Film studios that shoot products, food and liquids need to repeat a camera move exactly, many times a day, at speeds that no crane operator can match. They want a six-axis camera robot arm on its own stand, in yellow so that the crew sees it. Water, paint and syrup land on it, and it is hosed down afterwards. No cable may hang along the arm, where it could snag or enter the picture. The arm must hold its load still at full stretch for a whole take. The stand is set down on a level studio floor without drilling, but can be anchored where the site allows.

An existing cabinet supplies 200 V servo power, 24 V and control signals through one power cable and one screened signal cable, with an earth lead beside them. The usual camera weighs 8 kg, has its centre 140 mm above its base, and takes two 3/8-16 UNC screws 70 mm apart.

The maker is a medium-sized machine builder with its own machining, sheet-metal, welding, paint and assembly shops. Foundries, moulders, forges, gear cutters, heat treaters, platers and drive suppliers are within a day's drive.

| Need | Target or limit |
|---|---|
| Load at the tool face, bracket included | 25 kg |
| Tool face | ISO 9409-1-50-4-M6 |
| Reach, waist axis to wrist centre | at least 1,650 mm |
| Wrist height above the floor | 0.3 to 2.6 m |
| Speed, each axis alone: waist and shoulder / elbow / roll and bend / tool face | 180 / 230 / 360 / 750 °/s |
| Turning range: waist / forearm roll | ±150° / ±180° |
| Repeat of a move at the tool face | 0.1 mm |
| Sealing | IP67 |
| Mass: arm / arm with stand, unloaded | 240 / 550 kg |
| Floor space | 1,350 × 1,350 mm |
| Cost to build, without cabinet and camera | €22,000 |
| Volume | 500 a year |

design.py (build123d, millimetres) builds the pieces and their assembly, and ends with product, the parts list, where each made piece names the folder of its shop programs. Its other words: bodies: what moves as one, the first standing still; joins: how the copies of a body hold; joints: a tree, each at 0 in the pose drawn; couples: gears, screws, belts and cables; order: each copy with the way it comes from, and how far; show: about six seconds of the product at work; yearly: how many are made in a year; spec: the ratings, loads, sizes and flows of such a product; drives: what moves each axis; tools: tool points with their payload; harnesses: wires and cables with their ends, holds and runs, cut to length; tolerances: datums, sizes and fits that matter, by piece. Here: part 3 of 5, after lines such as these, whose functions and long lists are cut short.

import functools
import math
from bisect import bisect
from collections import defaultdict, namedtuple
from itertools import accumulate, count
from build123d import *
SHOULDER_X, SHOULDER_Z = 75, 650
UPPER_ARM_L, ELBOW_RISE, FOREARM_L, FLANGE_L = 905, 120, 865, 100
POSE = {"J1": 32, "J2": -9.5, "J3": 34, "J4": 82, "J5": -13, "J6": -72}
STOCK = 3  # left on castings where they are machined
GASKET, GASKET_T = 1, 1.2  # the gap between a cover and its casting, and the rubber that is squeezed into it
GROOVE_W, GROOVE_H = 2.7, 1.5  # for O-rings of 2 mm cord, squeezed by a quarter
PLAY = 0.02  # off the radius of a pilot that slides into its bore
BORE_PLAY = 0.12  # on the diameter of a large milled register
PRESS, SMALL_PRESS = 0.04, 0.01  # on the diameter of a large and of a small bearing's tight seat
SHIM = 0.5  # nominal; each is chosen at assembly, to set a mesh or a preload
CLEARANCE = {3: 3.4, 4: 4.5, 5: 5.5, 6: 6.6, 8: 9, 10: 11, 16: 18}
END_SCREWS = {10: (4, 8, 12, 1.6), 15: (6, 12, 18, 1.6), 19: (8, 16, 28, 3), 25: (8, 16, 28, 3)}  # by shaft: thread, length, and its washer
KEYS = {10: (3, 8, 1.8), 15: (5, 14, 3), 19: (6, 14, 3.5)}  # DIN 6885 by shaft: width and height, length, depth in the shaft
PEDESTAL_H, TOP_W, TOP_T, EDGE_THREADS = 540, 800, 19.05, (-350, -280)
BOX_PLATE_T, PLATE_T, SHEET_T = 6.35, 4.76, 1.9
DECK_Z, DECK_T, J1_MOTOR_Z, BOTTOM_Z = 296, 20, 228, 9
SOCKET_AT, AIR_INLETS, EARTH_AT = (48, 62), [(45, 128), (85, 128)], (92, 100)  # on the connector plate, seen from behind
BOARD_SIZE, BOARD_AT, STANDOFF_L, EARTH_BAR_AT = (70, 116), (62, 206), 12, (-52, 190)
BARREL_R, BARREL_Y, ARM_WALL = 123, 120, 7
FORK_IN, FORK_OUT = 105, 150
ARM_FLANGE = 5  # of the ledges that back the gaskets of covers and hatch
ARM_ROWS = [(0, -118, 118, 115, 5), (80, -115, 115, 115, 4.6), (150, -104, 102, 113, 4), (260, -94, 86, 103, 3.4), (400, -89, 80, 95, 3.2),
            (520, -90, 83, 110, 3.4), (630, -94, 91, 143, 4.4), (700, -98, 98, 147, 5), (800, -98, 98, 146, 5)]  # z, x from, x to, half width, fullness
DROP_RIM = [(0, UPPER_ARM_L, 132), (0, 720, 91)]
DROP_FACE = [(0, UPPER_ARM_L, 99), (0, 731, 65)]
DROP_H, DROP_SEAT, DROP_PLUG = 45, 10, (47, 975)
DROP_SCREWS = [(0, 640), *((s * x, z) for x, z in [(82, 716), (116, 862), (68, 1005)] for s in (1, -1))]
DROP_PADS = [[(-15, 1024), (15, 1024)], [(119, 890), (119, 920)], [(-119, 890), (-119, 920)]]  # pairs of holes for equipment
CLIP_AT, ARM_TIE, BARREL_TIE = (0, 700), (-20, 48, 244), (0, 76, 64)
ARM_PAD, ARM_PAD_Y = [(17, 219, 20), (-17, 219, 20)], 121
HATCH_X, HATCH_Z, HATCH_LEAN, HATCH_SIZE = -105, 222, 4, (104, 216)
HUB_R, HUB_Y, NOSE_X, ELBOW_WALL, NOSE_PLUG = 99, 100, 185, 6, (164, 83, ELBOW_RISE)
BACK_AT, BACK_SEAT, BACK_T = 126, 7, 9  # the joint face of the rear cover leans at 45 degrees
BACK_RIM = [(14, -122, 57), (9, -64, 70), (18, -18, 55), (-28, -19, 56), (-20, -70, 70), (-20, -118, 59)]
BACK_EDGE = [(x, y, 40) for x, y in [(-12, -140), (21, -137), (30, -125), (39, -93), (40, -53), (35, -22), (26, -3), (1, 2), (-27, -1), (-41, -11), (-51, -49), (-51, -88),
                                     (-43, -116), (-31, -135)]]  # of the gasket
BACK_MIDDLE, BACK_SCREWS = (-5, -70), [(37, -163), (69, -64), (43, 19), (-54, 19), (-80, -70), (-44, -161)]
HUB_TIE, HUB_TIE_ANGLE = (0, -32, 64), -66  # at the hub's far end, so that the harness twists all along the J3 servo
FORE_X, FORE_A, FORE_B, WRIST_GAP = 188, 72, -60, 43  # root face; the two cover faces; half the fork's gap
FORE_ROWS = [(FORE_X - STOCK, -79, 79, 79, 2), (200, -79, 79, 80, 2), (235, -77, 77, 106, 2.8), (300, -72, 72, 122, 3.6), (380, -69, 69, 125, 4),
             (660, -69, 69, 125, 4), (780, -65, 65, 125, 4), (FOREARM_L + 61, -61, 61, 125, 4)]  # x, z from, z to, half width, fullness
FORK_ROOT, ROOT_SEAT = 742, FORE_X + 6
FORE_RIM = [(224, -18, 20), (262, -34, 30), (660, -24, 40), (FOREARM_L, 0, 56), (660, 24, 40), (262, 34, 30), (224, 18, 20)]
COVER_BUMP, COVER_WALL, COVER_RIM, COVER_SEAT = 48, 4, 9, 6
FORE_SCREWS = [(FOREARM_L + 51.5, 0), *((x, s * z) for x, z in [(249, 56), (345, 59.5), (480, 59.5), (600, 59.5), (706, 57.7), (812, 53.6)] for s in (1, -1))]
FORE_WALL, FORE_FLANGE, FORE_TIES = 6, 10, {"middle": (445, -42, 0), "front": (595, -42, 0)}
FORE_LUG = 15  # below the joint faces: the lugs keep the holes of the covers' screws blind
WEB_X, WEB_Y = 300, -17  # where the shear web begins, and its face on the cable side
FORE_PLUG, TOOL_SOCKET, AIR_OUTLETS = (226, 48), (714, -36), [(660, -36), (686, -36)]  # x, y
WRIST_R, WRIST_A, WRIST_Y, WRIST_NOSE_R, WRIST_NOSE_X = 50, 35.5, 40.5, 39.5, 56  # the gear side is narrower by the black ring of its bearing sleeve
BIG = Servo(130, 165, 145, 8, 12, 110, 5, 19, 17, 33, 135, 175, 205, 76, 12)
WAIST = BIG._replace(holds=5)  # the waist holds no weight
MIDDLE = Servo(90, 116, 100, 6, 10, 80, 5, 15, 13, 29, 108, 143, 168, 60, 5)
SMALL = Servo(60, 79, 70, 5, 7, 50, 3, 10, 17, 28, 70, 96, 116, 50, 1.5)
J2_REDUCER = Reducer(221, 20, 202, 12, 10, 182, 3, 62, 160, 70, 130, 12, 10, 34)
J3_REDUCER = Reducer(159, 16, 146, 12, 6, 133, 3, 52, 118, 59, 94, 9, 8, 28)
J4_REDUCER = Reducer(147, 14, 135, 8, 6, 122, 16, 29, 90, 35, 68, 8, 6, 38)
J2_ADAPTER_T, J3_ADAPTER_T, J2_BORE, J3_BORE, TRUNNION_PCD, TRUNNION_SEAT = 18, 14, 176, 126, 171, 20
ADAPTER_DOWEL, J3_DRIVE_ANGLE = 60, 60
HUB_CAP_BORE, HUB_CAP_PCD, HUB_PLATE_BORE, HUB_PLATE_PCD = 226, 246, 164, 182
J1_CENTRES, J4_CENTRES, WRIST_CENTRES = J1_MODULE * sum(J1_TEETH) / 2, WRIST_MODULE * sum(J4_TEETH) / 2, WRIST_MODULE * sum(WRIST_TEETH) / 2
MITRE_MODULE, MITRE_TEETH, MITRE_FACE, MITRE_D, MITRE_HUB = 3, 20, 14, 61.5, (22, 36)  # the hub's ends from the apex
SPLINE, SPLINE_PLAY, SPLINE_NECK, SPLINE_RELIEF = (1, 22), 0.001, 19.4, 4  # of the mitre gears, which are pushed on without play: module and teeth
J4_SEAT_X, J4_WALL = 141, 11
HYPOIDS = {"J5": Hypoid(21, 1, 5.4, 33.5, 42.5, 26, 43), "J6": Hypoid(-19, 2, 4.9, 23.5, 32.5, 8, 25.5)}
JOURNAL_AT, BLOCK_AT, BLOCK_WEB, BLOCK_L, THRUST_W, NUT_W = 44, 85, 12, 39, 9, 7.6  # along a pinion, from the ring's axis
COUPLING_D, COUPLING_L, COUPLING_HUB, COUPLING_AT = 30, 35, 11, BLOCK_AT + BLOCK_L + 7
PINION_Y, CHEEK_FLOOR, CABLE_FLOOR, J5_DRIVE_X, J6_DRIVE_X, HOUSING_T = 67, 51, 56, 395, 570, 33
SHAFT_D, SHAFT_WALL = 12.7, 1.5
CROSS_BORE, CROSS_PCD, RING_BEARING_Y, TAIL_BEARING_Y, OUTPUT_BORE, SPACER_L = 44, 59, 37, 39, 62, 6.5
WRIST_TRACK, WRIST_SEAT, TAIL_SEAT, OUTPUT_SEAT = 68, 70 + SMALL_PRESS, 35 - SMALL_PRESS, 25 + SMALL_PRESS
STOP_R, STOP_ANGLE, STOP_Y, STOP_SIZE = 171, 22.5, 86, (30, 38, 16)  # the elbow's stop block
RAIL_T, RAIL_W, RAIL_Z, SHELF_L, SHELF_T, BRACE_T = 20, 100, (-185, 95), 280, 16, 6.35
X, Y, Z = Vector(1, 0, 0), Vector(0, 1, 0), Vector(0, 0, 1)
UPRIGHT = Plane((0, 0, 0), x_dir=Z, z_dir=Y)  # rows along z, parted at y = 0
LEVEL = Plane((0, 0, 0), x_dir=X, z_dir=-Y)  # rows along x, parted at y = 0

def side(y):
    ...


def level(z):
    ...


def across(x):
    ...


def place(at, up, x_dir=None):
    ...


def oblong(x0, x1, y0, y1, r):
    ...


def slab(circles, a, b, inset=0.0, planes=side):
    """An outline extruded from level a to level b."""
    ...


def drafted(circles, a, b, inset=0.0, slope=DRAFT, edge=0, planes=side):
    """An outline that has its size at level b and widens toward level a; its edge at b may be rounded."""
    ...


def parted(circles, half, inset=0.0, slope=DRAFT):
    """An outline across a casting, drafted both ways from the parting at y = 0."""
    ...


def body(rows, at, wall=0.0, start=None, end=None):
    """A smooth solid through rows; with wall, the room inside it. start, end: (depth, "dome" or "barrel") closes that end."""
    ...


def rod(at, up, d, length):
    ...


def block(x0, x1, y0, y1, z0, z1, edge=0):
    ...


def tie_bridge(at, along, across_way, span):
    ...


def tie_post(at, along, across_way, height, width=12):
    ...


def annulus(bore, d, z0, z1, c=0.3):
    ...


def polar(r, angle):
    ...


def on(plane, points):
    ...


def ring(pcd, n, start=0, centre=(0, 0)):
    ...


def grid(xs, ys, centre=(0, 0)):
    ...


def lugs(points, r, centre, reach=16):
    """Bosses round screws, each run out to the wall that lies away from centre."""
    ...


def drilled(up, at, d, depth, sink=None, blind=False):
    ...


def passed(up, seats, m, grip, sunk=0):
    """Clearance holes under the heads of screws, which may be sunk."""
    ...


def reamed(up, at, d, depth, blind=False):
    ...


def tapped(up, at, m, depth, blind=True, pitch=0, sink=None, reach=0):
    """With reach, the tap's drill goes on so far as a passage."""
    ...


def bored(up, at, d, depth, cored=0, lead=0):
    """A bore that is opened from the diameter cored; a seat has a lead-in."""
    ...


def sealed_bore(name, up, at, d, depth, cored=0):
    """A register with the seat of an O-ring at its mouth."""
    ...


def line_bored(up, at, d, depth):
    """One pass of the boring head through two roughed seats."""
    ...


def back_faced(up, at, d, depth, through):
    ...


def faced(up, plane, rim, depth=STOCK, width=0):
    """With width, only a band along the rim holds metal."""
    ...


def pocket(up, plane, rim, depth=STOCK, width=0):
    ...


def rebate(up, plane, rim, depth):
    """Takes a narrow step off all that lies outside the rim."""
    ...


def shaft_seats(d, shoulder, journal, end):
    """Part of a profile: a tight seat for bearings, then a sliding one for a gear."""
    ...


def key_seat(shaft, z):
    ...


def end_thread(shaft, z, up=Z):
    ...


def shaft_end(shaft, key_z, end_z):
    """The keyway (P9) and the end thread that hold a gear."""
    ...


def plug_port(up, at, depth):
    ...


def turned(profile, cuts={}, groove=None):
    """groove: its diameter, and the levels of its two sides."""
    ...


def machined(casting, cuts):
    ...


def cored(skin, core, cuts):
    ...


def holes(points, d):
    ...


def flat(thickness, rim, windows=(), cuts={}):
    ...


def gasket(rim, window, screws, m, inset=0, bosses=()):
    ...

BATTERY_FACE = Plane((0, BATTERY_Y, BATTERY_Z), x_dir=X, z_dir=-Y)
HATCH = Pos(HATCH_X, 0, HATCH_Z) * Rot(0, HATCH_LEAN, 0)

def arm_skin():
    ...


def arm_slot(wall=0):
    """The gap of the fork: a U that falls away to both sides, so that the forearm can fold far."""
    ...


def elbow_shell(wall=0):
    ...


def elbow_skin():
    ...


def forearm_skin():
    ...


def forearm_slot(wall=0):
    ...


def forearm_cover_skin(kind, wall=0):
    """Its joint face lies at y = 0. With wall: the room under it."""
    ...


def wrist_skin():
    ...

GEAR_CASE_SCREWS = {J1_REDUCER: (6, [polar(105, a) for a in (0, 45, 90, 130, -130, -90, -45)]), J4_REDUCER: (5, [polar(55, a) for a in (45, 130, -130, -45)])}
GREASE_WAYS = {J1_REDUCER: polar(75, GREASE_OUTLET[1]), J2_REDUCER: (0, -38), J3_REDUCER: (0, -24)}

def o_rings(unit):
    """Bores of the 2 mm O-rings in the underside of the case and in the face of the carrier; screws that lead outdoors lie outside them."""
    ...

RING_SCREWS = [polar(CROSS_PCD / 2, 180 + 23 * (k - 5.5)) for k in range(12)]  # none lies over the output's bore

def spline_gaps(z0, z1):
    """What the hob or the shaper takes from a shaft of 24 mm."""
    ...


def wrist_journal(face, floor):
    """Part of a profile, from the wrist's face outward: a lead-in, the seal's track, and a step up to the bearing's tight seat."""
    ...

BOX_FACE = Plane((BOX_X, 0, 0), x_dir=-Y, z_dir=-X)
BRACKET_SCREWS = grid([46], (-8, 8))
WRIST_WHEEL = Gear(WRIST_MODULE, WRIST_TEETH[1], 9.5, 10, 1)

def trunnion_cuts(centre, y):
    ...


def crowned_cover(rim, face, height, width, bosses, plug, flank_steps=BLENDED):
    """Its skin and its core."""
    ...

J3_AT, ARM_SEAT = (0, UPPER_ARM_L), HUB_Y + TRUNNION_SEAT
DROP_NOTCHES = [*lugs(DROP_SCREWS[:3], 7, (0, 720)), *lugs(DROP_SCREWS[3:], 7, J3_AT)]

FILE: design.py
DROP_LUGS = [*([(x, z, r + 3) for x, z, r in notch] for notch in DROP_NOTCHES), *([(x, z, 14) for x, z in pad] for pad in DROP_PADS)]
HATCH_FACE = Plane(HATCH * place((0, 0, 0), -X, -Y))
HATCH_RIM = oblong(-HATCH_SIZE[0] / 2, HATCH_SIZE[0] / 2, -HATCH_SIZE[1] / 2, HATCH_SIZE[1] / 2, 6)
HATCH_WINDOW, HATCH_SCREWS = oblong(-37, 37, -93, 93, 12), grid((-45, 45), (-100, 0, 100))
HATCH_RELIEF = oblong(-47, 47, -105, 105, 12)  # hollows the boss behind the hatch's flange
J3_LUG = [(*polar(r, a), 3) for r, a in ((158, -104.5), (187, -104.5), (187, -69.5), (158, -69.5))]  # the elbow's stop block meets its two ends


def hub_cuts(r, half, unit, bore, wall, angle=0):
    """A barrel that takes a drive from the right, and a bearing and a seal from the left."""
    return {"right face": faced(-Y, side(-half), [(0, 0, r + 6)], width=r + 10 - bore / 2),
            **sealed_bore("adapter", -Y, (0, -half, 0), bore, wall, bore - 2 * STOCK),
            "reducer screws": tapped(-Y, on(side(-half), ring(unit.pcd, unit.n, 15)), unit.m, wall, False),
            "adapter dowel": reamed(-Y, on(side(-half), [polar(unit.pcd / 2, ADAPTER_DOWEL + angle)]), 6, wall),
            "left face": faced(Y, side(half), [(0, 0, r + 6)], width=r - 72),
            "seal seat": bored(Y, (0, half, 0), 180, 9, 168, 1),
            "bearing seat": bored(Y, (0, half - 9, 0), 176 - PRESS, 13, 168, 0.5)}


def hub_walls(r, half, wall):
    return [slab([(0, 0, r)], -half - 10, wall - half), slab([(0, 0, 96)], half - 28, half + 10)]


def hub_bores(half, bore):
    return [rod((0, 0, 0), -Y, bore - 2 * STOCK, half + 30), rod((0, 0, 0), Y, 168, half + 30)]


ARM_CUTS = {
    **hub_cuts(BARREL_R, BARREL_Y, J2_REDUCER, J2_BORE, 20),
    "left cheek": faced(Y, side(FORK_OUT), [(x, z, r + 8) for x, z, r in DROP_RIM], width=40),
    **trunnion_cuts(J3_AT, ARM_SEAT),
    "clip seat": pocket(Y, side(ARM_SEAT), [(CLIP_AT[0] + x, CLIP_AT[1], 12) for x in (-2, 16)]),
    "clip screw": tapped(Y, on(side(ARM_SEAT), grid([14.5], [0], CLIP_AT)), 5, 9.5),
    "left cover screws": tapped(Y, on(side(FORK_OUT), DROP_SCREWS), 6, 16),
    "left pad threads": tapped(Y, on(side(ARM_PAD_Y), ARM_PAD), 8, 12),
    "right cheek": faced(-Y, side(-FORK_OUT), [(x, z, r + 8) for x, z, r in DROP_RIM]),
    **sealed_bore("plate", -Y, (0, -FORK_OUT, UPPER_ARM_L), HUB_PLATE_BORE, 10, HUB_PLATE_BORE - 2 * STOCK),
    "plate screws": tapped(-Y, on(side(-FORK_OUT), ring(HUB_PLATE_PCD, 12, 15, J3_AT)), 6, 18),
    "right cover screws": tapped(-Y, on(side(-FORK_OUT), DROP_SCREWS), 6, 16),
    "right pad threads": tapped(-Y, on(side(-ARM_PAD_Y), ARM_PAD), 8, 12),
    "hatch face": faced(HATCH_FACE.z_dir, HATCH_FACE, oblong(-64, 64, -121, 121, 26), 5, 30),
    "hatch screws": tapped(HATCH_FACE.z_dir, on(HATCH_FACE, HATCH_SCREWS), 5, 12)}


@functools.cache
def arm_gap():
    return arm_slot() - Pos(0, 0, UPPER_ARM_L) * slab(J3_LUG, STOP_Y + 3, FORK_IN + 1)


@functools.cache
def arm_core():
    # The room for the J2 servo in the barrel, and the cable's way to the left cheek
    with BuildPart() as core:
        add(body(ARM_ROWS, UPRIGHT, ARM_WALL))
        add(slab([(0, 0, BARREL_R - 6)], 20 - BARREL_Y, BARREL_Y - 10))
        add(slab(DROP_RIM, -FORK_OUT - 30, FORK_OUT + 30, 9))
        add(HATCH_FACE * slab(HATCH_WINDOW, -50, 30, planes=level))
        add(HATCH_FACE * slab(HATCH_RELIEF, -30, -ARM_FLANGE, planes=level))
        bosses = [arm_slot(ARM_WALL), *hub_walls(BARREL_R, BARREL_Y, 20),
                  slab([(*J3_AT, 93)], FORK_IN, ARM_SEAT + STOCK), slab([(*J3_AT, 99)], -FORK_IN, -FORK_OUT - STOCK),
                  slab([(CLIP_AT[0] + u, CLIP_AT[1], 6) for u in (0, 14.5)], FORK_IN, ARM_SEAT + STOCK),
                  *(slab(lug, s * FORK_IN, s * FORK_OUT) for lug in DROP_NOTCHES for s in (1, -1)),
                  *(slab(lug, s * (FORK_OUT - ARM_FLANGE), s * (FORK_OUT + STOCK)) for lug in DROP_LUGS for s in (1, -1)),
                  *(HATCH_FACE * slab(lug, -19, 0, planes=level) for lug in lugs(HATCH_SCREWS, 7, (0, 0), 8)),
                  *(slab(ARM_PAD, s * 98, s * ARM_PAD_Y, 8) for s in (1, -1)),
                  tie_bridge(ARM_TIE, -Z, -X, 120)]
        for boss in bosses:
            add(boss, mode=Mode.SUBTRACT)
        add([*hub_bores(BARREL_Y, J2_BORE), slab([(*J3_AT, 75)], FORK_IN, FORK_OUT),
             slab([(*J3_AT, HUB_PLATE_BORE / 2 + 1.5)], -FORK_IN, 9 - FORK_OUT), slab([(*J3_AT, HUB_PLATE_BORE / 2 - STOCK)], -FORK_IN - 1, -FORK_OUT - 10)])
        add(tie_bridge(BARREL_TIE, Y - Z, -X, 120), mode=Mode.SUBTRACT)
    return core.part


def make_upper_arm():
    return machined(arm_skin() - arm_gap() - arm_core(), ARM_CUTS)


DROP_CUTS = {
    "joint face": faced(-Y, side(0), [(x, z, r + 8) for x, z, r in DROP_RIM], width=40),
    **{f"screw notch {k + 1}": pocket(Y, side(DROP_SEAT), notch, 26) for k, notch in enumerate(DROP_NOTCHES)},
    "screws": passed(Y, on(side(DROP_SEAT), DROP_SCREWS), 6, DROP_SEAT),
    **{f"{name} pad": pocket(Y, side(14), [(x, z, 9.5) for x, z in pad], 28) for name, pad in zip(("top", "front", "rear"), DROP_PADS)},
    "pad threads": tapped(Y, on(side(14), sum(DROP_PADS, [])), 6, 14, False),
    "plug": plug_port(Y, on(side(DROP_H - 3), [DROP_PLUG]), 10)}


def arm_cover_casting():
    return crowned_cover(DROP_RIM, DROP_FACE, DROP_H, 7, DROP_LUGS, DROP_PLUG)


def make_arm_cover():
    return cored(*arm_cover_casting(), DROP_CUTS)


def make_arm_gasket():
    return gasket(DROP_RIM, DROP_RIM, DROP_SCREWS, 6, 9, DROP_LUGS)


def make_hatch():
    return flat(PLATE_T, HATCH_RIM, holes(HATCH_SCREWS, 5.5))


def make_hatch_gasket():
    return gasket(HATCH_RIM, HATCH_WINDOW, HATCH_SCREWS, 5)


HUB_PLATE = [(0, 23), (59, 23), (59, 19, 0.5), (69, 19), (69, -5, 1), ((HUB_PLATE_BORE - BORE_PLAY) / 2, -5, 0.8), ((HUB_PLATE_BORE - BORE_PLAY) / 2, 0), (99, 0, 0.5), (99, 9, 0.5),
             (81, 9), (81, 22), (73, 29), (57, 29), (57, 38, 0.5), (0, 38)]
HUB_PLATE_CUTS = {"rim screws": passed(Z, on(level(9), ring(HUB_PLATE_PCD, 12, 15)), 6, 9),
                  "carrier screws": passed(Z, on(level(29.5), ring(J3_REDUCER.out_pcd, J3_REDUCER.out_n)), 8, 6.5, 8.5),
                  "grease ports": plug_port(Z, on(level(33), [(0, 0), GREASE_WAYS[J3_REDUCER]]), 10)}


def make_hub_plate():
    return turned(HUB_PLATE, HUB_PLATE_CUTS)


# ---------------------------------------------------------------- elbow and J4

STOP_SEAT = Plane(Rot(0, -STOP_ANGLE, 0) * place((STOP_R, STOP_Y, 0), Y, X))
STOP_SCREWS = [(-5, -9), (5, 9)]
STOP_DOWELS = [(7, -8), (-7, 8)]
BACK = Plane(Vector(-1, 0, 1).normalized() * BACK_AT, x_dir=Y, z_dir=(-1, 0, 1))
J4_AT = (0, ELBOW_RISE)
J4_SEAT = Plane((J4_SEAT_X, *J4_AT), x_dir=-Z, z_dir=X)
ELBOW_CUTS = {
    **hub_cuts(HUB_R, HUB_Y, J3_REDUCER, J3_BORE, 15, J3_DRIVE_ANGLE),
    "stop seat": pocket(Y, STOP_SEAT, oblong(-19, 19, -27, 27, 8.5)),
    "stop screws": tapped(Y, on(STOP_SEAT, STOP_SCREWS), 6, 12),
    "stop dowels": reamed(Y, on(STOP_SEAT, STOP_DOWELS), 8, 12, True),
    "leak test port": plug_port(Y, [NOSE_PLUG], 13),
    "nose": faced(X, across(NOSE_X), [(*J4_AT, 88)], width=20),
    "nose seal seat": bored(X, (NOSE_X, *J4_AT), 150, 12, 142, 1),
    "reducer seat": bored(X, (NOSE_X - 12, *J4_AT), J4_REDUCER.od + 1, NOSE_X - 12 - J4_SEAT_X, J4_REDUCER.body - 2 * STOCK),
    "reducer bore": bored(X, J4_SEAT.origin, J4_REDUCER.body + BORE_PLAY, J4_WALL + 1, J4_REDUCER.body - 2 * STOCK, 0.5),
    "J4 reducer screws": tapped(X, on(J4_SEAT, ring(J4_REDUCER.pcd, J4_REDUCER.n, 15)), J4_REDUCER.m, J4_WALL, False),
    "cover face": faced(BACK.z_dir, BACK, [(x, y, r + 12) for x, y, r in BACK_RIM], 5, 34),
    "cover screws": tapped(BACK.z_dir, on(BACK, BACK_SCREWS), 5, BACK_T, False)}


@functools.cache
def elbow_core():
    # The room for the J3 servo and the J4 drive
    with BuildPart() as core:
        add(elbow_shell(ELBOW_WALL))
        add(parted([(0, 0, HUB_R - ELBOW_WALL)], HUB_Y + STOCK))
        split(bisect_by=BACK.offset(-BACK_T), keep=Keep.BOTTOM)
        split(bisect_by=across(J4_SEAT_X - J4_WALL), keep=Keep.BOTTOM)
        for boss in hub_walls(HUB_R, HUB_Y, 15):
            add(boss, mode=Mode.SUBTRACT)
        add(hub_bores(HUB_Y, J3_BORE))
        add(Rot(0, HUB_TIE_ANGLE, 0) * tie_post(HUB_TIE, Y, -X, 62, 8), mode=Mode.SUBTRACT)
        add(BACK * slab(BACK_RIM, -BACK_T - 1, 30, 17, level))
        add([J4_SEAT * slab([(0, 0, d / 2 - STOCK)], z, 75, planes=level) for d, z in ((J4_REDUCER.body, -20), (J4_REDUCER.od + 1, STOCK))])
    return core.part


def make_elbow():
    return machined(elbow_skin() - elbow_core(), ELBOW_CUTS)


BACK_CUTS = {"joint face": faced(-Z, level(0), [(x, y, r + 12) for x, y, r in BACK_RIM], width=34),
             **{f"screw notch {k + 1}": pocket(Z, level(BACK_SEAT), notch, 32) for k, notch in enumerate(lugs(BACK_SCREWS, 5.5, BACK_MIDDLE))},
             "screws": passed(Z, on(level(BACK_SEAT), BACK_SCREWS), 5, BACK_SEAT)}


def elbow_cover_casting():
    own = BACK.offset(GASKET).location.inverse()
    with BuildPart() as room:
        add(own * elbow_shell(5))
        for lug in lugs(BACK_SCREWS, 8, BACK_MIDDLE):
            add(drafted(lug, 70, -STOCK - 1, planes=level), mode=Mode.SUBTRACT)
    with BuildPart() as skin:
        add(own * elbow_shell())
        split(bisect_by=level(-STOCK))
    return skin.part, room.part


def make_elbow_cover():
    return cored(*elbow_cover_casting(), BACK_CUTS)


def make_elbow_gasket():
    return gasket(BACK_EDGE, BACK_RIM, BACK_SCREWS, 5, 17)


STOP_RIM = oblong(-STOP_SIZE[0] / 2, STOP_SIZE[0] / 2, -STOP_SIZE[1] / 2, STOP_SIZE[1] / 2, 3)
STOP_CUTS = {"screws": passed(Z, on(level(9.5), STOP_SCREWS), 6, 9.5, 6.5), "dowels": reamed(-Z, on(level(0), STOP_DOWELS), 8, 8.5, True)}


def make_stop_block():
    return flat(STOP_SIZE[2], STOP_RIM, cuts=STOP_CUTS)


# J4 is built as J1 is: a servo and a spur pair in a closed gear case behind a hollow reducer, with a pipe for the cables
J4_MOTOR_SCREWS = ring(SMALL.pcd, 4, 45, (-J4_CENTRES, 0))
J4_CASE_RIM = [(0, 0, 64.5), *((x, y, 6) for x, y in J4_MOTOR_SCREWS[1:3])]
J4_CASE_FLOOR, J4_CASE_SEAT, J4_CASE_H = 16, 37, 40
J4_CASE_CUTS = {
    "reducer register": bored(Z, (0, 0, J4_CASE_H), J4_REDUCER.body, J4_CASE_H - J4_CASE_SEAT, lead=0.5),
    "gear room": bored(Z, (0, 0, J4_CASE_SEAT), 74, J4_CASE_SEAT - J4_CASE_FLOOR),
    "seal seat": bored(Z, (0, 0, J4_CASE_FLOOR), 40, 7, lead=0.5),
    "pipe hole": bored(-Z, (0, 0, 0), 30, J4_CASE_FLOOR - 7, lead=1),
    **sealed_bore("motor", -Z, (-J4_CENTRES, 0, 0), SMALL.spigot, SMALL.nose + 1),
    "pinion room": bored(-Z, (-J4_CENTRES, 0, SMALL.nose + 1), 30, 30),
    "screws": passed(-Z, on(level(0), GEAR_CASE_SCREWS[J4_REDUCER][1]), 5, J4_CASE_SEAT),
    "motor screws": tapped(-Z, on(level(0), J4_MOTOR_SCREWS), 5, 10.5),
    "bracket screws": tapped(-Z, on(level(0), BRACKET_SCREWS), 5, 9.5),
    "grease ports": tapped(-Z, on(level(0), grid([0], (-30, 30))), 10, J4_CASE_FLOOR, False, 1)}
J4_FACE_X, HUB_TRACK, PIPE_TRACK, PIPE_D = J4_SEAT_X + J4_REDUCER.face, 120 - BORE_PLAY, 27.9, 28
PIPE_ENDS = (J4_SEAT_X - J4_REDUCER.below - J4_CASE_SEAT + 2, ROOT_SEAT - 4)
J4_HUB = [(PIPE_D / 2, J4_FACE_X, 0.5), (J4_REDUCER.carrier / 2, J4_FACE_X), (J4_REDUCER.carrier / 2, J4_FACE_X - 4, 0.5), (59, J4_FACE_X - 4),
          (HUB_TRACK / 2, J4_FACE_X - 2), (HUB_TRACK / 2, ROOT_SEAT - GROOVE_H, 0.5), (57, ROOT_SEAT - GROOVE_H), (57, ROOT_SEAT), (12, ROOT_SEAT, 2),
          (12, PIPE_ENDS[1]), (PIPE_D / 2, PIPE_ENDS[1])]
J4_HUB_CUTS = {"carrier screws": passed(Z, on(level(J4_FACE_X + 10), ring(J4_REDUCER.out_pcd, J4_REDUCER.out_n, 22.5)), 6, 10, ROOT_SEAT - J4_FACE_X - 10),
               "forearm screws": tapped(Z, on(level(ROOT_SEAT), ring(90, 8)), 6, 11)}
CABLE_PIPE = [(12, PIPE_ENDS[0], 1), (13.3, PIPE_ENDS[0]), (PIPE_TRACK / 2, PIPE_ENDS[0] + 2), (PIPE_TRACK / 2, PIPE_ENDS[0] + 18), (PIPE_D / 2, PIPE_ENDS[0] + 18),
              (PIPE_D / 2, J4_FACE_X - 1), (14.025, J4_FACE_X), (14.025, PIPE_ENDS[1], 0.5), (12, PIPE_ENDS[1], 0.3)]


def make_j4_gear_case():
    return flat(J4_CASE_H, J4_CASE_RIM, cuts=J4_CASE_CUTS)


def make_j4_hub():
    return turned(J4_HUB, J4_HUB_CUTS)


def make_cable_pipe():
    return turned(CABLE_PIPE)


# ---------------------------------------------------------------- forearm, J5 and J6

# A drive housing carries a servo, a spur pair and the wheel's shaft in two bearings; the servo's face is z = 0.
# Its grease is kept by a lip seal on that shaft, an O-ring under the servo's spigot and the lid's gasket, and is changed through two plugs in the lid
LID_SCREWS, HOUSING_FOOT, HOUSING_DOWELS = grid([-27], (18, -18)) + grid((19, 64), (-27, 27)), grid((-14, 14), [12]), grid((-20, 20), [19])
HOUSING_RIM = [*((x, y, 4.5) for x, y in LID_SCREWS[:2]), (0, 0, 31.5), (63, -23.5, 8), (63, 23.5, 8), (0, 0, 31.5)]
HOUSING_FLOOR, HOUSING_LID_T, WHEEL_TRACK, WHEEL_SEAL_W = 18, 6.35, 14, 4
HOUSING_LID_CUTS = {"screws": passed(Z, on(level(HOUSING_LID_T), LID_SCREWS), 3, HOUSING_LID_T),
                    "grease ports": tapped(Z, on(level(HOUSING_LID_T), [(-19, 0), (WRIST_CENTRES, 10)]), 10, HOUSING_LID_T, False, 1)}
HOUSING_CUTS = {
    "gear room": pocket(Z, level(HOUSING_FLOOR), [(0, 0, 28), (WRIST_CENTRES, 0, 16)], HOUSING_T - HOUSING_FLOOR),
    "inner bearing seat": bored(Z, (0, 0, HOUSING_FLOOR), 22 - SMALL_PRESS, 6, lead=0.3),
    "lid screws": tapped(Z, on(level(HOUSING_T), LID_SCREWS), 3, 7.5),
    "outer bearing seat": bored(-Z, (0, 0, 0), 22 - SMALL_PRESS, WHEEL_SEAL_W + 6, lead=0.5),
    "shaft hole": bored(-Z, (0, 0, WHEEL_SEAL_W + 6), 19, 2),
    "motor register": bored(-Z, (WRIST_CENTRES, 0, 0), SMALL.spigot, SMALL.nose + GROOVE_H, lead=0.5),
    "pinion hole": bored(-Z, (WRIST_CENTRES, 0, SMALL.nose + GROOVE_H), 30, HOUSING_FLOOR - SMALL.nose - GROOVE_H),
    "motor screws": tapped(-Z, on(level(0), ring(SMALL.pcd, 4, 45, (WRIST_CENTRES, 0))), 5, 10.5),
    "foot screws": tapped(X, on(across(71), HOUSING_FOOT), 5, 11.5),
    "dowels": reamed(X, on(across(71), HOUSING_DOWELS), 6.03, 7, True)}
INNER_SPACER = (14.287, 2, 2)  # diameter, wall, length: it stands between the inner rings, and is ground to give the pair its preload


def make_drive_housing():
    return flat(HOUSING_T, HOUSING_RIM, cuts=HOUSING_CUTS)


def make_inner_spacer():
    d, wall, length = INNER_SPACER
    return flat(length, [(0, 0, d / 2)], [[(0, 0, d / 2 - wall)]])


def make_housing_lid():
    return flat(HOUSING_LID_T, HOUSING_RIM, cuts=HOUSING_LID_CUTS)


def make_housing_gasket():
    return gasket(HOUSING_RIM, HOUSING_RIM, LID_SCREWS, 3, 3.5, holes(LID_SCREWS, 8.5))


DRIVES = {"J5": (J5_DRIVE_X, HYPOIDS["J5"].offset), "J6": (J6_DRIVE_X, HYPOIDS["J6"].offset)}  # x of the servo's face, z of the shaft
RIB_Y = PINION_Y - 71
FORE_AREA = oblong(FORE_X + 15, 945, -84, 84, 42)
CASE_SEAT = Plane((FOREARM_L, CHEEK_FLOOR, 0), x_dir=-X, z_dir=Y)  # of the wrist's gear case
CASE_SCREWS, CASE_DOWELS = grid([38], (-37.5, 37.5)) + grid([62], (-39.5, 39.5)), grid([50], (-40, 40))
SLEEVE_D, SLEEVE_L, SLEEVE_FLANGE = 92, 15, 2
SLEEVE_CORE, SLEEVE_SEAT = SLEEVE_D - 2 * STOCK, (FOREARM_L, CHEEK_FLOOR - SLEEVE_FLANGE, 0)


def under_drives(y, points):
    return [Vector(x - u, y, z + v) for x, z in DRIVES.values() for v, u in points]

FORE_CUTS = {
    "root face": faced(-X, across(FORE_X), [(0, 0, 86)], width=58),
    "root register": bored(-X, (FORE_X, 0, 0), 120, ROOT_SEAT - FORE_X, 60, 0.5),
    "root bore": bored(-X, (ROOT_SEAT, 0, 0), 66, 14, 60),
    "root screw seat": back_faced(-X, (ROOT_SEAT + 11, 0, 0), 108, STOCK, 66),
    "root screws": drilled(-X, on(across(ROOT_SEAT), ring(90, 8)), CLEARANCE[6], 11),
    "gear side": faced(Y, side(FORE_A), FORE_AREA),
    "gear side floor": bored(Y, (FOREARM_L, FORE_A, 0), 95, FORE_A - CHEEK_FLOOR + SLEEVE_FLANGE, SLEEVE_CORE),
    "gear side bore": bored(Y, SLEEVE_SEAT, SLEEVE_D - 0.4, SLEEVE_SEAT[1] - WRIST_GAP + 1, SLEEVE_CORE),
    "cable side bore": back_faced(Y, (FOREARM_L, 1 - WRIST_GAP, 0), SLEEVE_D - 0.4, 14, SLEEVE_CORE),
    "cable side floor": back_faced(Y, (FOREARM_L, SLEEVE_FLANGE - CABLE_FLOOR, 0), 95, 14, SLEEVE_CORE),
    "sleeve seats": line_bored(Y, SLEEVE_SEAT, SLEEVE_D, SLEEVE_SEAT[1] + CABLE_FLOOR),
    "case seat": pocket(Y, CASE_SEAT, [(0, 0, 47.4), *((BLOCK_AT, z, 8.5) for z in (-39, 39))], FORE_A - CHEEK_FLOOR),
    "case screws": tapped(Y, on(CASE_SEAT, CASE_SCREWS), 6, CHEEK_FLOOR - WRIST_GAP, False),
    "case dowels": reamed(Y, on(CASE_SEAT, CASE_DOWELS), 6, CHEEK_FLOOR - WRIST_GAP),
    "housing dowels": reamed(Y, under_drives(RIB_Y, HOUSING_DOWELS), 6, RIB_Y - WEB_Y),
    **{f"{name} housing seat": pocket(Y, side(RIB_Y), oblong(x - 32, x + 6, z - 33, z + 33, 8.5)) for name, (x, z) in DRIVES.items()},
    "gear cover screws": tapped(Y, on(side(FORE_A), FORE_SCREWS), 4, 10.5),
    "cable side": faced(-Y, side(FORE_B), FORE_AREA),
    "housing screws": drilled(-Y, under_drives(RIB_Y - 10, HOUSING_FOOT), CLEARANCE[5], 10, (11, 3)),
    "cable cover screws": tapped(-Y, on(side(FORE_B), FORE_SCREWS), 4, 10.5),
    "tool socket": tapped(Z, on(level(66), [TOOL_SOCKET]), 16, 10, False, 1.5, (24, 4)),
    "air outlets": tapped(Z, on(level(66), AIR_OUTLETS), 12, 10, False, 1, (21, 4)),
    "plug": tapped(-Z, on(level(-63), [FORE_PLUG]), 10, 9, False, 1, (18, 12))}


def forearm_web():
    """It joins top and bottom, with a notch for the cables from J4 and a window under each servo's sockets."""
    with BuildPart() as web:
        add(slab(oblong(WEB_X, FORK_ROOT, -75, 75, 3), WEB_Y, WEB_Y + FORE_WALL))
        for window in [oblong(WEB_X - 40, WEB_X + 50, -24, 24, 20), *(oblong(x + 68, x + 122, z - 16, z + 16, 10) for x, z in DRIVES.values())]:
            add(slab(window, WEB_Y, WEB_Y + FORE_WALL), mode=Mode.SUBTRACT)
    return web.part


@functools.cache
def forearm_core():
    # An I-beam that is open to both covers, with a rib on its web under each drive
    with BuildPart() as core:
        add(body(FORE_ROWS[:-1], LEVEL, FORE_WALL))
        add(block(FORE_X + 15, FORK_ROOT - FORE_WALL, FORE_B + FORE_FLANGE, FORE_A - FORE_FLANGE, -90, 90), mode=Mode.INTERSECT)
        add(slab(FORE_RIM, FORE_B - 30, FORE_A + 30, 9))
        bosses = [forearm_slot(FORE_WALL + 1), forearm_web(), slab([(0, 0, 53)], FORE_X, ROOT_SEAT + 11 + STOCK, planes=across),
                  slab([(FOREARM_L, 0, 53)], -CABLE_FLOOR - 1, 0), CASE_SEAT * slab(oblong(-53, BLOCK_AT - 1, -58, 58, 4), -5, STOCK, planes=level),
                  *(slab(oblong(x - 28, x - 1, WEB_Y + 1, RIB_Y - 1, 3), -70, 70, planes=level) for x, _ in DRIVES.values()),
                  *(slab(oblong(x - 25, x - 4, z - 29, z + 29, 4), RIB_Y - 4, RIB_Y + STOCK) for x, z in DRIVES.values()),
                  *(tie_post(at, X, -Z, WEB_Y + 1 - at[1]) for at in FORE_TIES.values()),
                  *(slab([(x, z, 5), (x, 1.3 * z, 5)], y, y - math.copysign(FORE_LUG + STOCK, y)) for x, z in FORE_SCREWS[1:-2] for y in (FORE_A + STOCK, FORE_B - STOCK)),
                  slab(oblong(644, 740, -55, WEB_Y + 3, 6), 56, 70, planes=level), slab([(*FORE_PLUG, 12)], -54, -80, planes=level)]
        for boss in bosses:
            add(boss, mode=Mode.SUBTRACT)
        add([rod((FORE_X - 30, 0, 0), X, 60, 60), *(rod((FOREARM_L, s * WRIST_GAP, 0), Y * s, SLEEVE_CORE, 20) for s in (1, -1))])
    return core.part


def make_forearm():
    return machined(forearm_skin() - forearm_slot() - forearm_core(), FORE_CUTS)


FORE_COVER_CUTS = {"joint face": faced(-Y, side(0), oblong(FORE_X, 945, -80, 80, 42)),
                   "screws": drilled(Y, on(side(COVER_SEAT), FORE_SCREWS), CLEARANCE[4], COVER_SEAT, (10, 22))}


def forearm_cover_casting(kind):
    return forearm_cover_skin(kind), forearm_cover_skin(kind, COVER_WALL)


def make_gear_cover():
    return cored(*forearm_cover_casting("gear"), FORE_COVER_CUTS)


def make_cable_cover():
    return cored(*forearm_cover_casting("cable"), FORE_COVER_CUTS)


def make_forearm_gasket():
    return gasket(FORE_RIM, FORE_RIM, FORE_SCREWS, 4, COVER_RIM)


WHEEL_Z, WHEEL_KEY_Z, WHEEL_SHAFT_END = HOUSING_FLOOR + WRIST_WHEEL.boss, 23, 28
WHEEL_SHAFT = [(0, -23), (5 - PLAY, -23, 0.5), (5 - PLAY, -3), (WHEEL_TRACK / 2 - 1, -3), (WHEEL_TRACK / 2, -0.5), (WHEEL_TRACK / 2, WHEEL_SEAL_W),
               *shaft_seats(10, WHEEL_SEAL_W, HOUSING_FLOOR - 1, WHEEL_SHAFT_END), (0, WHEEL_SHAFT_END)]
WHEEL_SHAFT_CUTS = {**shaft_end(10, WHEEL_KEY_Z, WHEEL_SHAFT_END), "pin": drilled(X, [Vector(5, 0, -14)], 3, 10)}


def make_wheel_shaft():
    return turned(WHEEL_SHAFT, WHEEL_SHAFT_CUTS)


def drive_shaft(name):
    """Its length and its cuts: one end is pinned to the wheel's shaft, and the other is clamped and pinned in the coupling."""
    length = FOREARM_L - COUPLING_AT - COUPLING_L + COUPLING_HUB - DRIVES[name][0] - 4
    return length, {"socket": reamed(-Z, [Z * 0], 10, 22), "pins": drilled(X, on(across(SHAFT_D / 2), grid([0], (10, length - COUPLING_HUB / 2))), 3, SHAFT_D)}


def make_drive_shaft(name):
    length, cuts = drive_shaft(name)
    return flat(length, [(0, 0, SHAFT_D / 2)], [[(0, 0, SHAFT_D / 2 - SHAFT_WALL)]], cuts)


# The gear case shuts both hypoid sets into one oil bath with the mitre gears. It stands on the cheek, with +x along the pinions
CASE_AXIS, BLOCK_H = PINION_Y - CHEEK_FLOOR, 30
CASE_H = CASE_AXIS + BLOCK_H / 2
CASE_RIM = [(0, 0, 47.2), *((BLOCK_AT - 3, y, 3) for y in (-43, 43))]
BLOCK_MIDDLE = sum(pair.offset for pair in HYPOIDS.values()) / 2
BLOCK_SEAT = Plane((BLOCK_AT, 0, CASE_AXIS), x_dir=-Z, z_dir=X)
BLOCK_SCREWS, BLOCK_DOWELS = grid((-9, 9), (-36.5, 36.5), (0, BLOCK_MIDDLE)), grid((-9, 9), [BLOCK_MIDDLE])
CASE_CUTS = {
    "step under the cover": rebate(Z, level(FORE_A - CHEEK_FLOOR - 0.5), [(0, 0, 39), *((BLOCK_AT, y, 5) for y in (-40, 40))], CASE_H + CHEEK_FLOOR - FORE_A + 0.5),
    "screws": passed(Z, on(level(22), CASE_SCREWS), 6, 22, CASE_H - 22),
    "oil ports": plug_port(Z, on(level(CASE_H - 4), grid([-18], (-22, 22))), CASE_H - 17),
    **sealed_bore("ring", -Z, (0, 0, 0), 86, 13),
    "dowels": reamed(-Z, on(level(0), CASE_DOWELS), 6, 9, True),
    **{f"{name} {room}": bored(X, (mouth, pair.offset, CASE_AXIS), d, mouth - floor, lead=lead) for name, pair in HYPOIDS.items() for room, d, mouth, floor, lead in (
        ("thrust bearing room", 27, BLOCK_AT, JOURNAL_AT + 13, 0), ("needle bearing seat", 26 - 3 * SMALL_PRESS, JOURNAL_AT + 13, JOURNAL_AT, 0.2),
        ("pinion room", 23, JOURNAL_AT, pair.toe - 2, 0))},
    "block screws": tapped(X, on(BLOCK_SEAT, BLOCK_SCREWS), 5, 12.5),
    "block dowels": reamed(X, on(BLOCK_SEAT, BLOCK_DOWELS), 6, 8, True)}
# The pinion block closes it: each pinion has a thrust bearing on either side of the block's web, a nut to preload them, and a seal
BLOCK_RIM = oblong(-BLOCK_H / 2, BLOCK_H / 2, BLOCK_MIDDLE - 42, BLOCK_MIDDLE + 42, 3)
BLOCK_CUTS = {
    **{f"{name} seal seat": bored(Z, (0, pair.offset, BLOCK_L), 26, BLOCK_L - BLOCK_WEB, lead=0.5) for name, pair in HYPOIDS.items()},
    **{f"{name} needle bearing seat": bored(Z, (0, pair.offset, BLOCK_WEB), 16 - 2 * SMALL_PRESS, BLOCK_WEB + 0.5, lead=0.3) for name, pair in HYPOIDS.items()},
    **{f"{name} thrust bearing room": back_faced(Z, (0, pair.offset, BLOCK_WEB + THRUST_W + 1), 27, THRUST_W + 1, 26) for name, pair in HYPOIDS.items()},
    "screws": passed(Z, on(level(BLOCK_L), BLOCK_SCREWS), 5, BLOCK_L),
    "dowels": reamed(Z, on(level(BLOCK_L), BLOCK_DOWELS), 6, BLOCK_L)}


def make_wrist_gear_case():
    return flat(CASE_H, CASE_RIM, cuts=CASE_CUTS)


def make_pinion_block():
    return flat(BLOCK_L, BLOCK_RIM, cuts=BLOCK_CUTS)


TRUNNION_SCREWS, NOSE_SCREWS, WRIST_FLOOR = ring(CROSS_PCD, 8, 22.5), ring(71, 6, 30), 34.3
WRIST_CUTS = {
    "gear side": faced(Y, side(WRIST_A), [(0, 0, WRIST_R + 16)], width=48),
    **sealed_bore("ring", Y, (0, WRIST_A, 0), CROSS_BORE, WRIST_A + WRIST_Y + STOCK + 1, CROSS_BORE - 2 * STOCK),
    "ring screws": tapped(Y, on(side(WRIST_A), RING_SCREWS), 4, 9.2),
    "cable side": faced(-Y, side(-WRIST_Y), [(0, 0, WRIST_R + 4)], width=38),
    "trunnion O-ring": bored(-Y, (0, -WRIST_Y, 0), CROSS_BORE + 2 * GROOVE_W, GROOVE_H, CROSS_BORE),
    "trunnion screws": tapped(-Y, on(side(-WRIST_Y), TRUNNION_SCREWS), 4, WRIST_Y - WRIST_FLOOR, False),
    "nose": faced(X, across(WRIST_NOSE_X), [(0, 0, 46)], width=28),
    "output bore": bored(X, (WRIST_NOSE_X, 0, 0), OUTPUT_BORE, 39, OUTPUT_BORE - 20, 1),
    "nose screws": tapped(X, on(across(WRIST_NOSE_X), NOSE_SCREWS), 4, 9.5)}


def wrist_core():
    # The room for the mitre gears
    r = CROSS_BORE / 2 - STOCK
    with BuildPart() as core:
        add(side(0) * turned([(0, -22), (41, -22, 6), (41, 23, 6), (0, 23)]))
        add(rod((22, 0, 0), X, 2 * WRIST_NOSE_R, 40), mode=Mode.SUBTRACT)
        add(side(0) * turned([(0, -60), (r, -60), (r, -22), (33, -22), (33, WRIST_FLOOR), (r, WRIST_FLOOR), (r, 60), (0, 60)]))
        add(rod((12, 0, 0), X, OUTPUT_BORE - 2 * STOCK, 68))
    return core.part


def make_wrist():
    return machined(wrist_skin() - wrist_core(), WRIST_CUTS)


# A sleeve in each cheek holds a J5 bearing, with a shaft seal between it and the weather; z = 0 is its outer face.
BEARING_SLEEVE = [(43.005, 0, 0.2), (47.3, 0, 0.3), (47.3, -SLEEVE_FLANGE), ((SLEEVE_D + PRESS) / 2, -SLEEVE_FLANGE), ((SLEEVE_D + PRESS) / 2, -SLEEVE_L, 0.8),
                  (40, -SLEEVE_L, 0.5), (40, -8), (43.005, -8)]
# Carries the wrist on the cable side, and the tail of the J6 ring's stem
TRUNNION_END = CABLE_FLOOR + SHIM + 3
WRIST_TRUNNION = [(15, WRIST_Y - 4), (CROSS_BORE / 2 - PLAY, WRIST_Y - 4, 0.5), (CROSS_BORE / 2 - PLAY, WRIST_Y), *wrist_journal(WRIST_Y, CABLE_FLOOR),
                  (38, CABLE_FLOOR + SHIM), (38, TRUNNION_END, 0.5), (TAIL_SEAT / 2, TRUNNION_END, 0.5),
                  (TAIL_SEAT / 2, TAIL_BEARING_Y), (15, TAIL_BEARING_Y)]
WRIST_TRUNNION_CUTS = {"screws": passed(Z, on(level(TRUNNION_END), TRUNNION_SCREWS), 4, TRUNNION_END - WRIST_Y)}
# The tool flange runs in two taper roller bearings, back to back. Its end screw clamps gear, spacers and inner rings into one stack;
# the first spacer is ground to set the mesh, and the second to set the preload
OUTPUT_BEARINGS = [MITRE_HUB[1] + SPACER_L, MITRE_HUB[1] + 2 * SPACER_L + 15]  # from the wrist's centre
CUP_R, CUP_BACKS = 23.5 - SMALL_PRESS, (OUTPUT_BEARINGS[0] + 15 - WRIST_NOSE_X, OUTPUT_BEARINGS[1] - WRIST_NOSE_X)
OUTPUT_HOUSING = [(CUP_R, CUP_BACKS[0] - 15, 0.3), (OUTPUT_BORE / 2 - PLAY, CUP_BACKS[0] - 15, 0.8), (OUTPUT_BORE / 2 - PLAY, 0), (WRIST_NOSE_R, 0, 0.3),
                  (WRIST_NOSE_R, 12, 0.3), (31, 12), (31, 32, 1), (26, 32, 0.5), (26, 25), (CUP_R, 25, 0.3), (CUP_R, CUP_BACKS[1]), (20.5, CUP_BACKS[1]),
                  (20.5, CUP_BACKS[0]), (CUP_R, CUP_BACKS[0])]
OUTPUT_GROOVE = (OUTPUT_BORE - 2 * GROOVE_H, -4 - GROOVE_W, -4)
OUTPUT_HOUSING_CUTS = {"screws": passed(-Z, on(level(0), NOSE_SCREWS), 4, 12)}
FLANGE_END, FLANGE_SHOULDER, FLANGE_TRACK = MITRE_HUB[0] + 0.5 - FLANGE_L, OUTPUT_BEARINGS[1] + 15 - FLANGE_L, 40
FLANGE_NECK = (SPLINE_NECK, FLANGE_END + 8, FLANGE_END + 18)  # the hob runs out into it
# ISO 9409-1-50-4-M6
TOOL_FLANGE = [(0, FLANGE_END), (11.95, FLANGE_END, 0.5), (11.95, FLANGE_NECK[2]), (OUTPUT_SEAT / 2, FLANGE_NECK[2] + 0.5), (OUTPUT_SEAT / 2, FLANGE_SHOULDER),
               (18.6, FLANGE_SHOULDER), (FLANGE_TRACK / 2, FLANGE_SHOULDER + 2.5), (FLANGE_TRACK / 2, -11), (21, -10),
               (31.5, -10, 0.5), (31.5, 0, 0.5), (15.75, 0, 0.5), (15.75, -6), (0, -6)]
TOOL_FLANGE_CUTS = {"threads": tapped(Z, on(level(0), ring(50, 4, 45)), 6, 10, False), "dowel": reamed(Z, [X * 25], 6, 10), **end_thread(25, FLANGE_END, -Z)}


def spacer(length=SPACER_L):
    return annulus(25.1, 31, 0, length)


def make_bearing_sleeve():
    return turned(BEARING_SLEEVE)


def make_wrist_trunnion():
    return turned(WRIST_TRUNNION, WRIST_TRUNNION_CUTS)


def make_output_housing():
    return turned(OUTPUT_HOUSING, OUTPUT_HOUSING_CUTS, OUTPUT_GROOVE)


def make_tool_flange():
    with BuildPart() as flange:
        add(turned(TOOL_FLANGE, TOOL_FLANGE_CUTS, FLANGE_NECK))
        add(spline_gaps(FLANGE_END, FLANGE_NECK[1]), mode=Mode.SUBTRACT)
    return flange.part


def make_spacer():
    return turned(spacer())


# ---------------------------------------------------------------- camera bracket

# The rail lies as the tool flange does: +x is up, and z = 0 the flange's face.
RAIL_RIM = oblong(*RAIL_Z, -RAIL_W / 2, RAIL_W / 2, 2)
BRACE_ON_RAIL, BRACE_ON_SHELF, SHELF_SCREWS = grid([RAIL_T / 2], (-170, -40, 60)), grid((50, 135), [RAIL_Z[1] + SHELF_T / 2]), grid([RAIL_T / 2], (-30, 0, 30))
RAIL_CUTS = {
    **{f"{name} slot": pocket(Z, level(0), [(-165, y, 7), (-55, y, 7)], RAIL_T) for name, y in (("left", -22), ("right", 22))},
    "row of holes": drilled(Z, on(level(RAIL_T), grid(range(-170, -40, 25), [0])), 9, RAIL_T),
    "flange screws": passed(Z, on(level(11), ring(50, 4, 45)), 6, 11, RAIL_T - 11),
    "dowel": reamed(Z, [Vector(25, 0, RAIL_T)], 6, RAIL_T),
    "shelf screws": tapped(X, [Vector(RAIL_Z[1], y, x) for x, y in SHELF_SCREWS], 6, 13),
    **{f"{name} brace screws": tapped(Y * s, [Vector(z, s * RAIL_W / 2, x) for x, z in BRACE_ON_RAIL], 6, 11.5) for name, s in (("left", -1), ("right", 1))}}
SHELF_RIM = oblong(0, SHELF_L, -RAIL_W / 2, RAIL_W / 2, 2)
SHELF_CUTS = {
    "rail screws": passed(Z, on(level(9), SHELF_SCREWS), 6, 9, SHELF_T - 9),
    "camera screws": drilled(Z, on(level(SHELF_T), grid(range(60, 260, 35), [0])), 10, SHELF_T),
    **{f"{name} brace screws": tapped(Y * s, [Vector(x, s * RAIL_W / 2, SHELF_T / 2) for x, _ in BRACE_ON_SHELF], 6, 11.5) for name, s in (("left", 1), ("right", -1))}}


def make_camera_rail():
    return flat(RAIL_T, RAIL_RIM, cuts=RAIL_CUTS)


def make_camera_shelf():
    return flat(SHELF_T, SHELF_RIM, cuts=SHELF_CUTS)


def make_brace():
    return flat(BRACE_T, [(10, -175, 10), (92, -10, -60), (150, 103, 8), (8, 103, 8)], [[(32, 50, 6), (80, 82, 6), (32, 82, 6)], *holes(BRACE_ON_RAIL + BRACE_ON_SHELF, CLEARANCE[6])])


# ---------------------------------------------------------------- where each copy goes, in the order of assembly

BASE = Pos(0, 0, PEDESTAL_H) * Rot(0, 0, 90)
TURRET = BASE * Rot(0, 0, POSE["J1"])
ARM = TURRET * Pos(SHOULDER_X, 0, SHOULDER_Z) * Rot(0, POSE["J2"], 0)
ELBOW = ARM * Pos(0, 0, UPPER_ARM_L) * Rot(0, POSE["J3"], 0)
FORE = ELBOW * Pos(0, 0, ELBOW_RISE) * Rot(POSE["J4"], 0, 0)
WRIST = FORE * Pos(FOREARM_L, 0, 0) * Rot(0, POSE["J5"], 0)
FLANGE = WRIST * Pos(FLANGE_L, 0, 0) * Rot(POSE["J6"], 0, 0)

PLATE = BASE * BOX_FACE.offset(GASKET).location
BOARD = PLATE * Pos(*BOARD_AT, BOX_PLATE_T - STANDOFF_L) * Rot(0, 180, 0)
CONNECTOR = PLATE * Pos(*SOCKET_AT, BOX_PLATE_T + GASKET)
LID = BASE * BATTERY_FACE.offset(GASKET).location
HOLDER = LID * Rot(0, 180, 0)
EARTH_BAR = PLATE * Pos(EARTH_BAR_AT) * Rot(0, 180, 0)
J2_DRIVE = ARM * side(-BARREL_Y - J2_ADAPTER_T).location
J3_DRIVE = ELBOW * side(-HUB_Y - J3_ADAPTER_T).location * Rot(0, 0, J3_DRIVE_ANGLE)
J4_CASE = ELBOW * J4_SEAT.offset(-J4_REDUCER.below - J4_CASE_SEAT).location
HOUSINGS = {name: FORE * place((x, PINION_Y, z), -X, -Y) for name, (x, z) in DRIVES.items()}
SERVOS = {"J1": (WAIST, BASE * Pos(-J1_CENTRES, 0, J1_MOTOR_Z) * Rot(0, 0, -90)),
          "J2": (BIG, J2_DRIVE * Pos(0, 0, -J2_ADAPTER_T)),
          "J3": (MIDDLE, J3_DRIVE * Pos(0, 0, -J3_ADAPTER_T)),
          "J4": (SMALL, J4_CASE * Pos(-J4_CENTRES, 0, 0) * Rot(0, 0, -90)),
          **{name: (SMALL, at * Pos(WRIST_CENTRES, 0, 0)) for name, at in HOUSINGS.items()}}
SERVO_NAMES = {WAIST: "Waist", BIG: "Large", MIDDLE: "Medium", SMALL: "Small"}
BRACKETS = [case * place((BRACKET_SCREWS[0][0], 0, 0), -Z, -X) for case in (BASE * Pos(0, 0, J1_MOTOR_Z), J4_CASE)]
CLIP = ARM * place((CLIP_AT[0], ARM_SEAT, CLIP_AT[1]), Y, X)
PLACES, BODIES, JOINS = defaultdict(list), defaultdict(list), []


def point(frame, at=(0, 0, 0)):
    return (frame * Pos(Vector(at))).position


def way(frame, toward):
    return point(frame, toward) - frame.position


def fit(piece, link, *places, **joins):
    """Copies of a piece on a body, with their joins, as in press=["Turret-1"]."""
    names = [f"{piece}-{len(PLACES[piece]) + k + 1}" for k in range(len(places))]
    PLACES[piece] += places
    BODIES[link] += names
    JOINS.extend([name, other, kind] for kind, others in joins.items() for other in others for name in names)
    return names


def put(names, frame=None, *moves):
    """A step of the order; its moves lead from the place outward."""
    if len(moves) == 1:
        return {"put": names, "from": way(frame, moves[0]).normalized(), "travel": Vector(moves[0]).length}
    return {"put": names, **({"path": [way(frame, move) for move in moves]} if moves else {})}


def mount(piece, link, at, *moves, **joins):
    return put(fit(piece, link, at, **joins), at, *moves)


def group(name, steps, frame=None, *moves):
    return [{"group": name, "steps": steps}, put(["@" + name], frame, *moves)]


def last(piece):
    return [f"{piece}-{len(PLACES[piece])}"]


def screw_in(piece, link, frame, cut, grip=0, travel=30, *then):
    return put(fit(piece, link, *(frame * place(p + cut.up * grip, cut.up) for p in cut.at)), frame, cut.up * travel, *then)


def screws(link, frame, cut, grip, length, *then, head="Screw"):
    return screw_in(f"{head} M{cut.d}x{length}", link, frame, cut, grip, length + 35, *then)


def dowels(link, frame, cut, depth, into, piece="Dowel"):
    return put(fit(piece, link, *(frame * place(p - cut.up * depth, cut.up) for p in cut.at), press=into), frame, cut.up * 30)


def bearing(name, outer, inner, at, *moves, **joins):
    return put(fit(f"{name} outer ring", outer, at, **joins) + fit(f"{name} inner ring", inner, at), at, *moves)


def seal_with(piece, link, face):
    return mount(piece, link, face * Pos(0, 0, (GASKET - GASKET_T) / 2), Z * 60)


def o_ring_in(link, frame, seat):
    return mount(f"O-ring {seat.d - 2 * GROOVE_W:.0f}x2", link, frame * place(seat.at[0] - seat.up * GROOVE_H / 2, seat.up), Z * 40)


def plug_steps(link, frame, port):
    return [screw_in("Sealing ring", link, frame, port), screw_in("Plug", link, frame, port, 1)]


def key_on(shaft, d, link, at, z, *then):
    return mount(f"Key {KEYS[d][0]}x{KEYS[d][1]}", link, at * key_seat(d, z).location, Z * (KEYS[d][2] + 1), *then, press=shaft)


def end_screw(d, link, at, travel=60):
    m, length, _, t = END_SCREWS[d]
    return [mount(f"End washer M{m}", link, at, Z * travel), mount(f"Button screw M{m}x{length}", link, at * Pos(0, 0, t), Z * travel)]


def servo_steps(joint, link, rotor, pinion=None, gear=None):
    servo, at = SERVOS[joint]
    size, turning = SERVO_NAMES[servo], f"{joint} rotor"
    steps = [put([name for part in ("stator", "brake", "encoder") for name in fit(f"{size} servo {part}", link, at)] + fit(f"{size} servo rotor", turning, rotor)),
             key_on(last(f"{size} servo rotor"), servo.shaft, turning, rotor, (servo.shoulder + servo.end) / 2, X * 30)]
    if pinion:
        steps += [mount(pinion, turning, rotor * Pos(0, 0, servo.shoulder), Z * 40), *end_screw(servo.shaft, turning, rotor * Pos(0, 0, servo.shoulder + gear.width))]
    return steps


def reducer_step(joint, case, carrier, turning, at):
    return put([name for part, link in (("case", case), ("carrier", carrier), ("input gear", turning)) for name in fit(f"{joint} reducer {part}", link, at)], at, Z * 120)


def o_ring_steps(unit, case, carrier, at):
    under, over = o_rings(unit)
    return (mount(f"O-ring {under}x2", case, at * Pos(0, 0, 0.72 - unit.below), Z * -40), mount(f"O-ring {over}x2", carrier, at * Pos(0, 0, unit.face - GROOVE_H / 2), Z * 40))
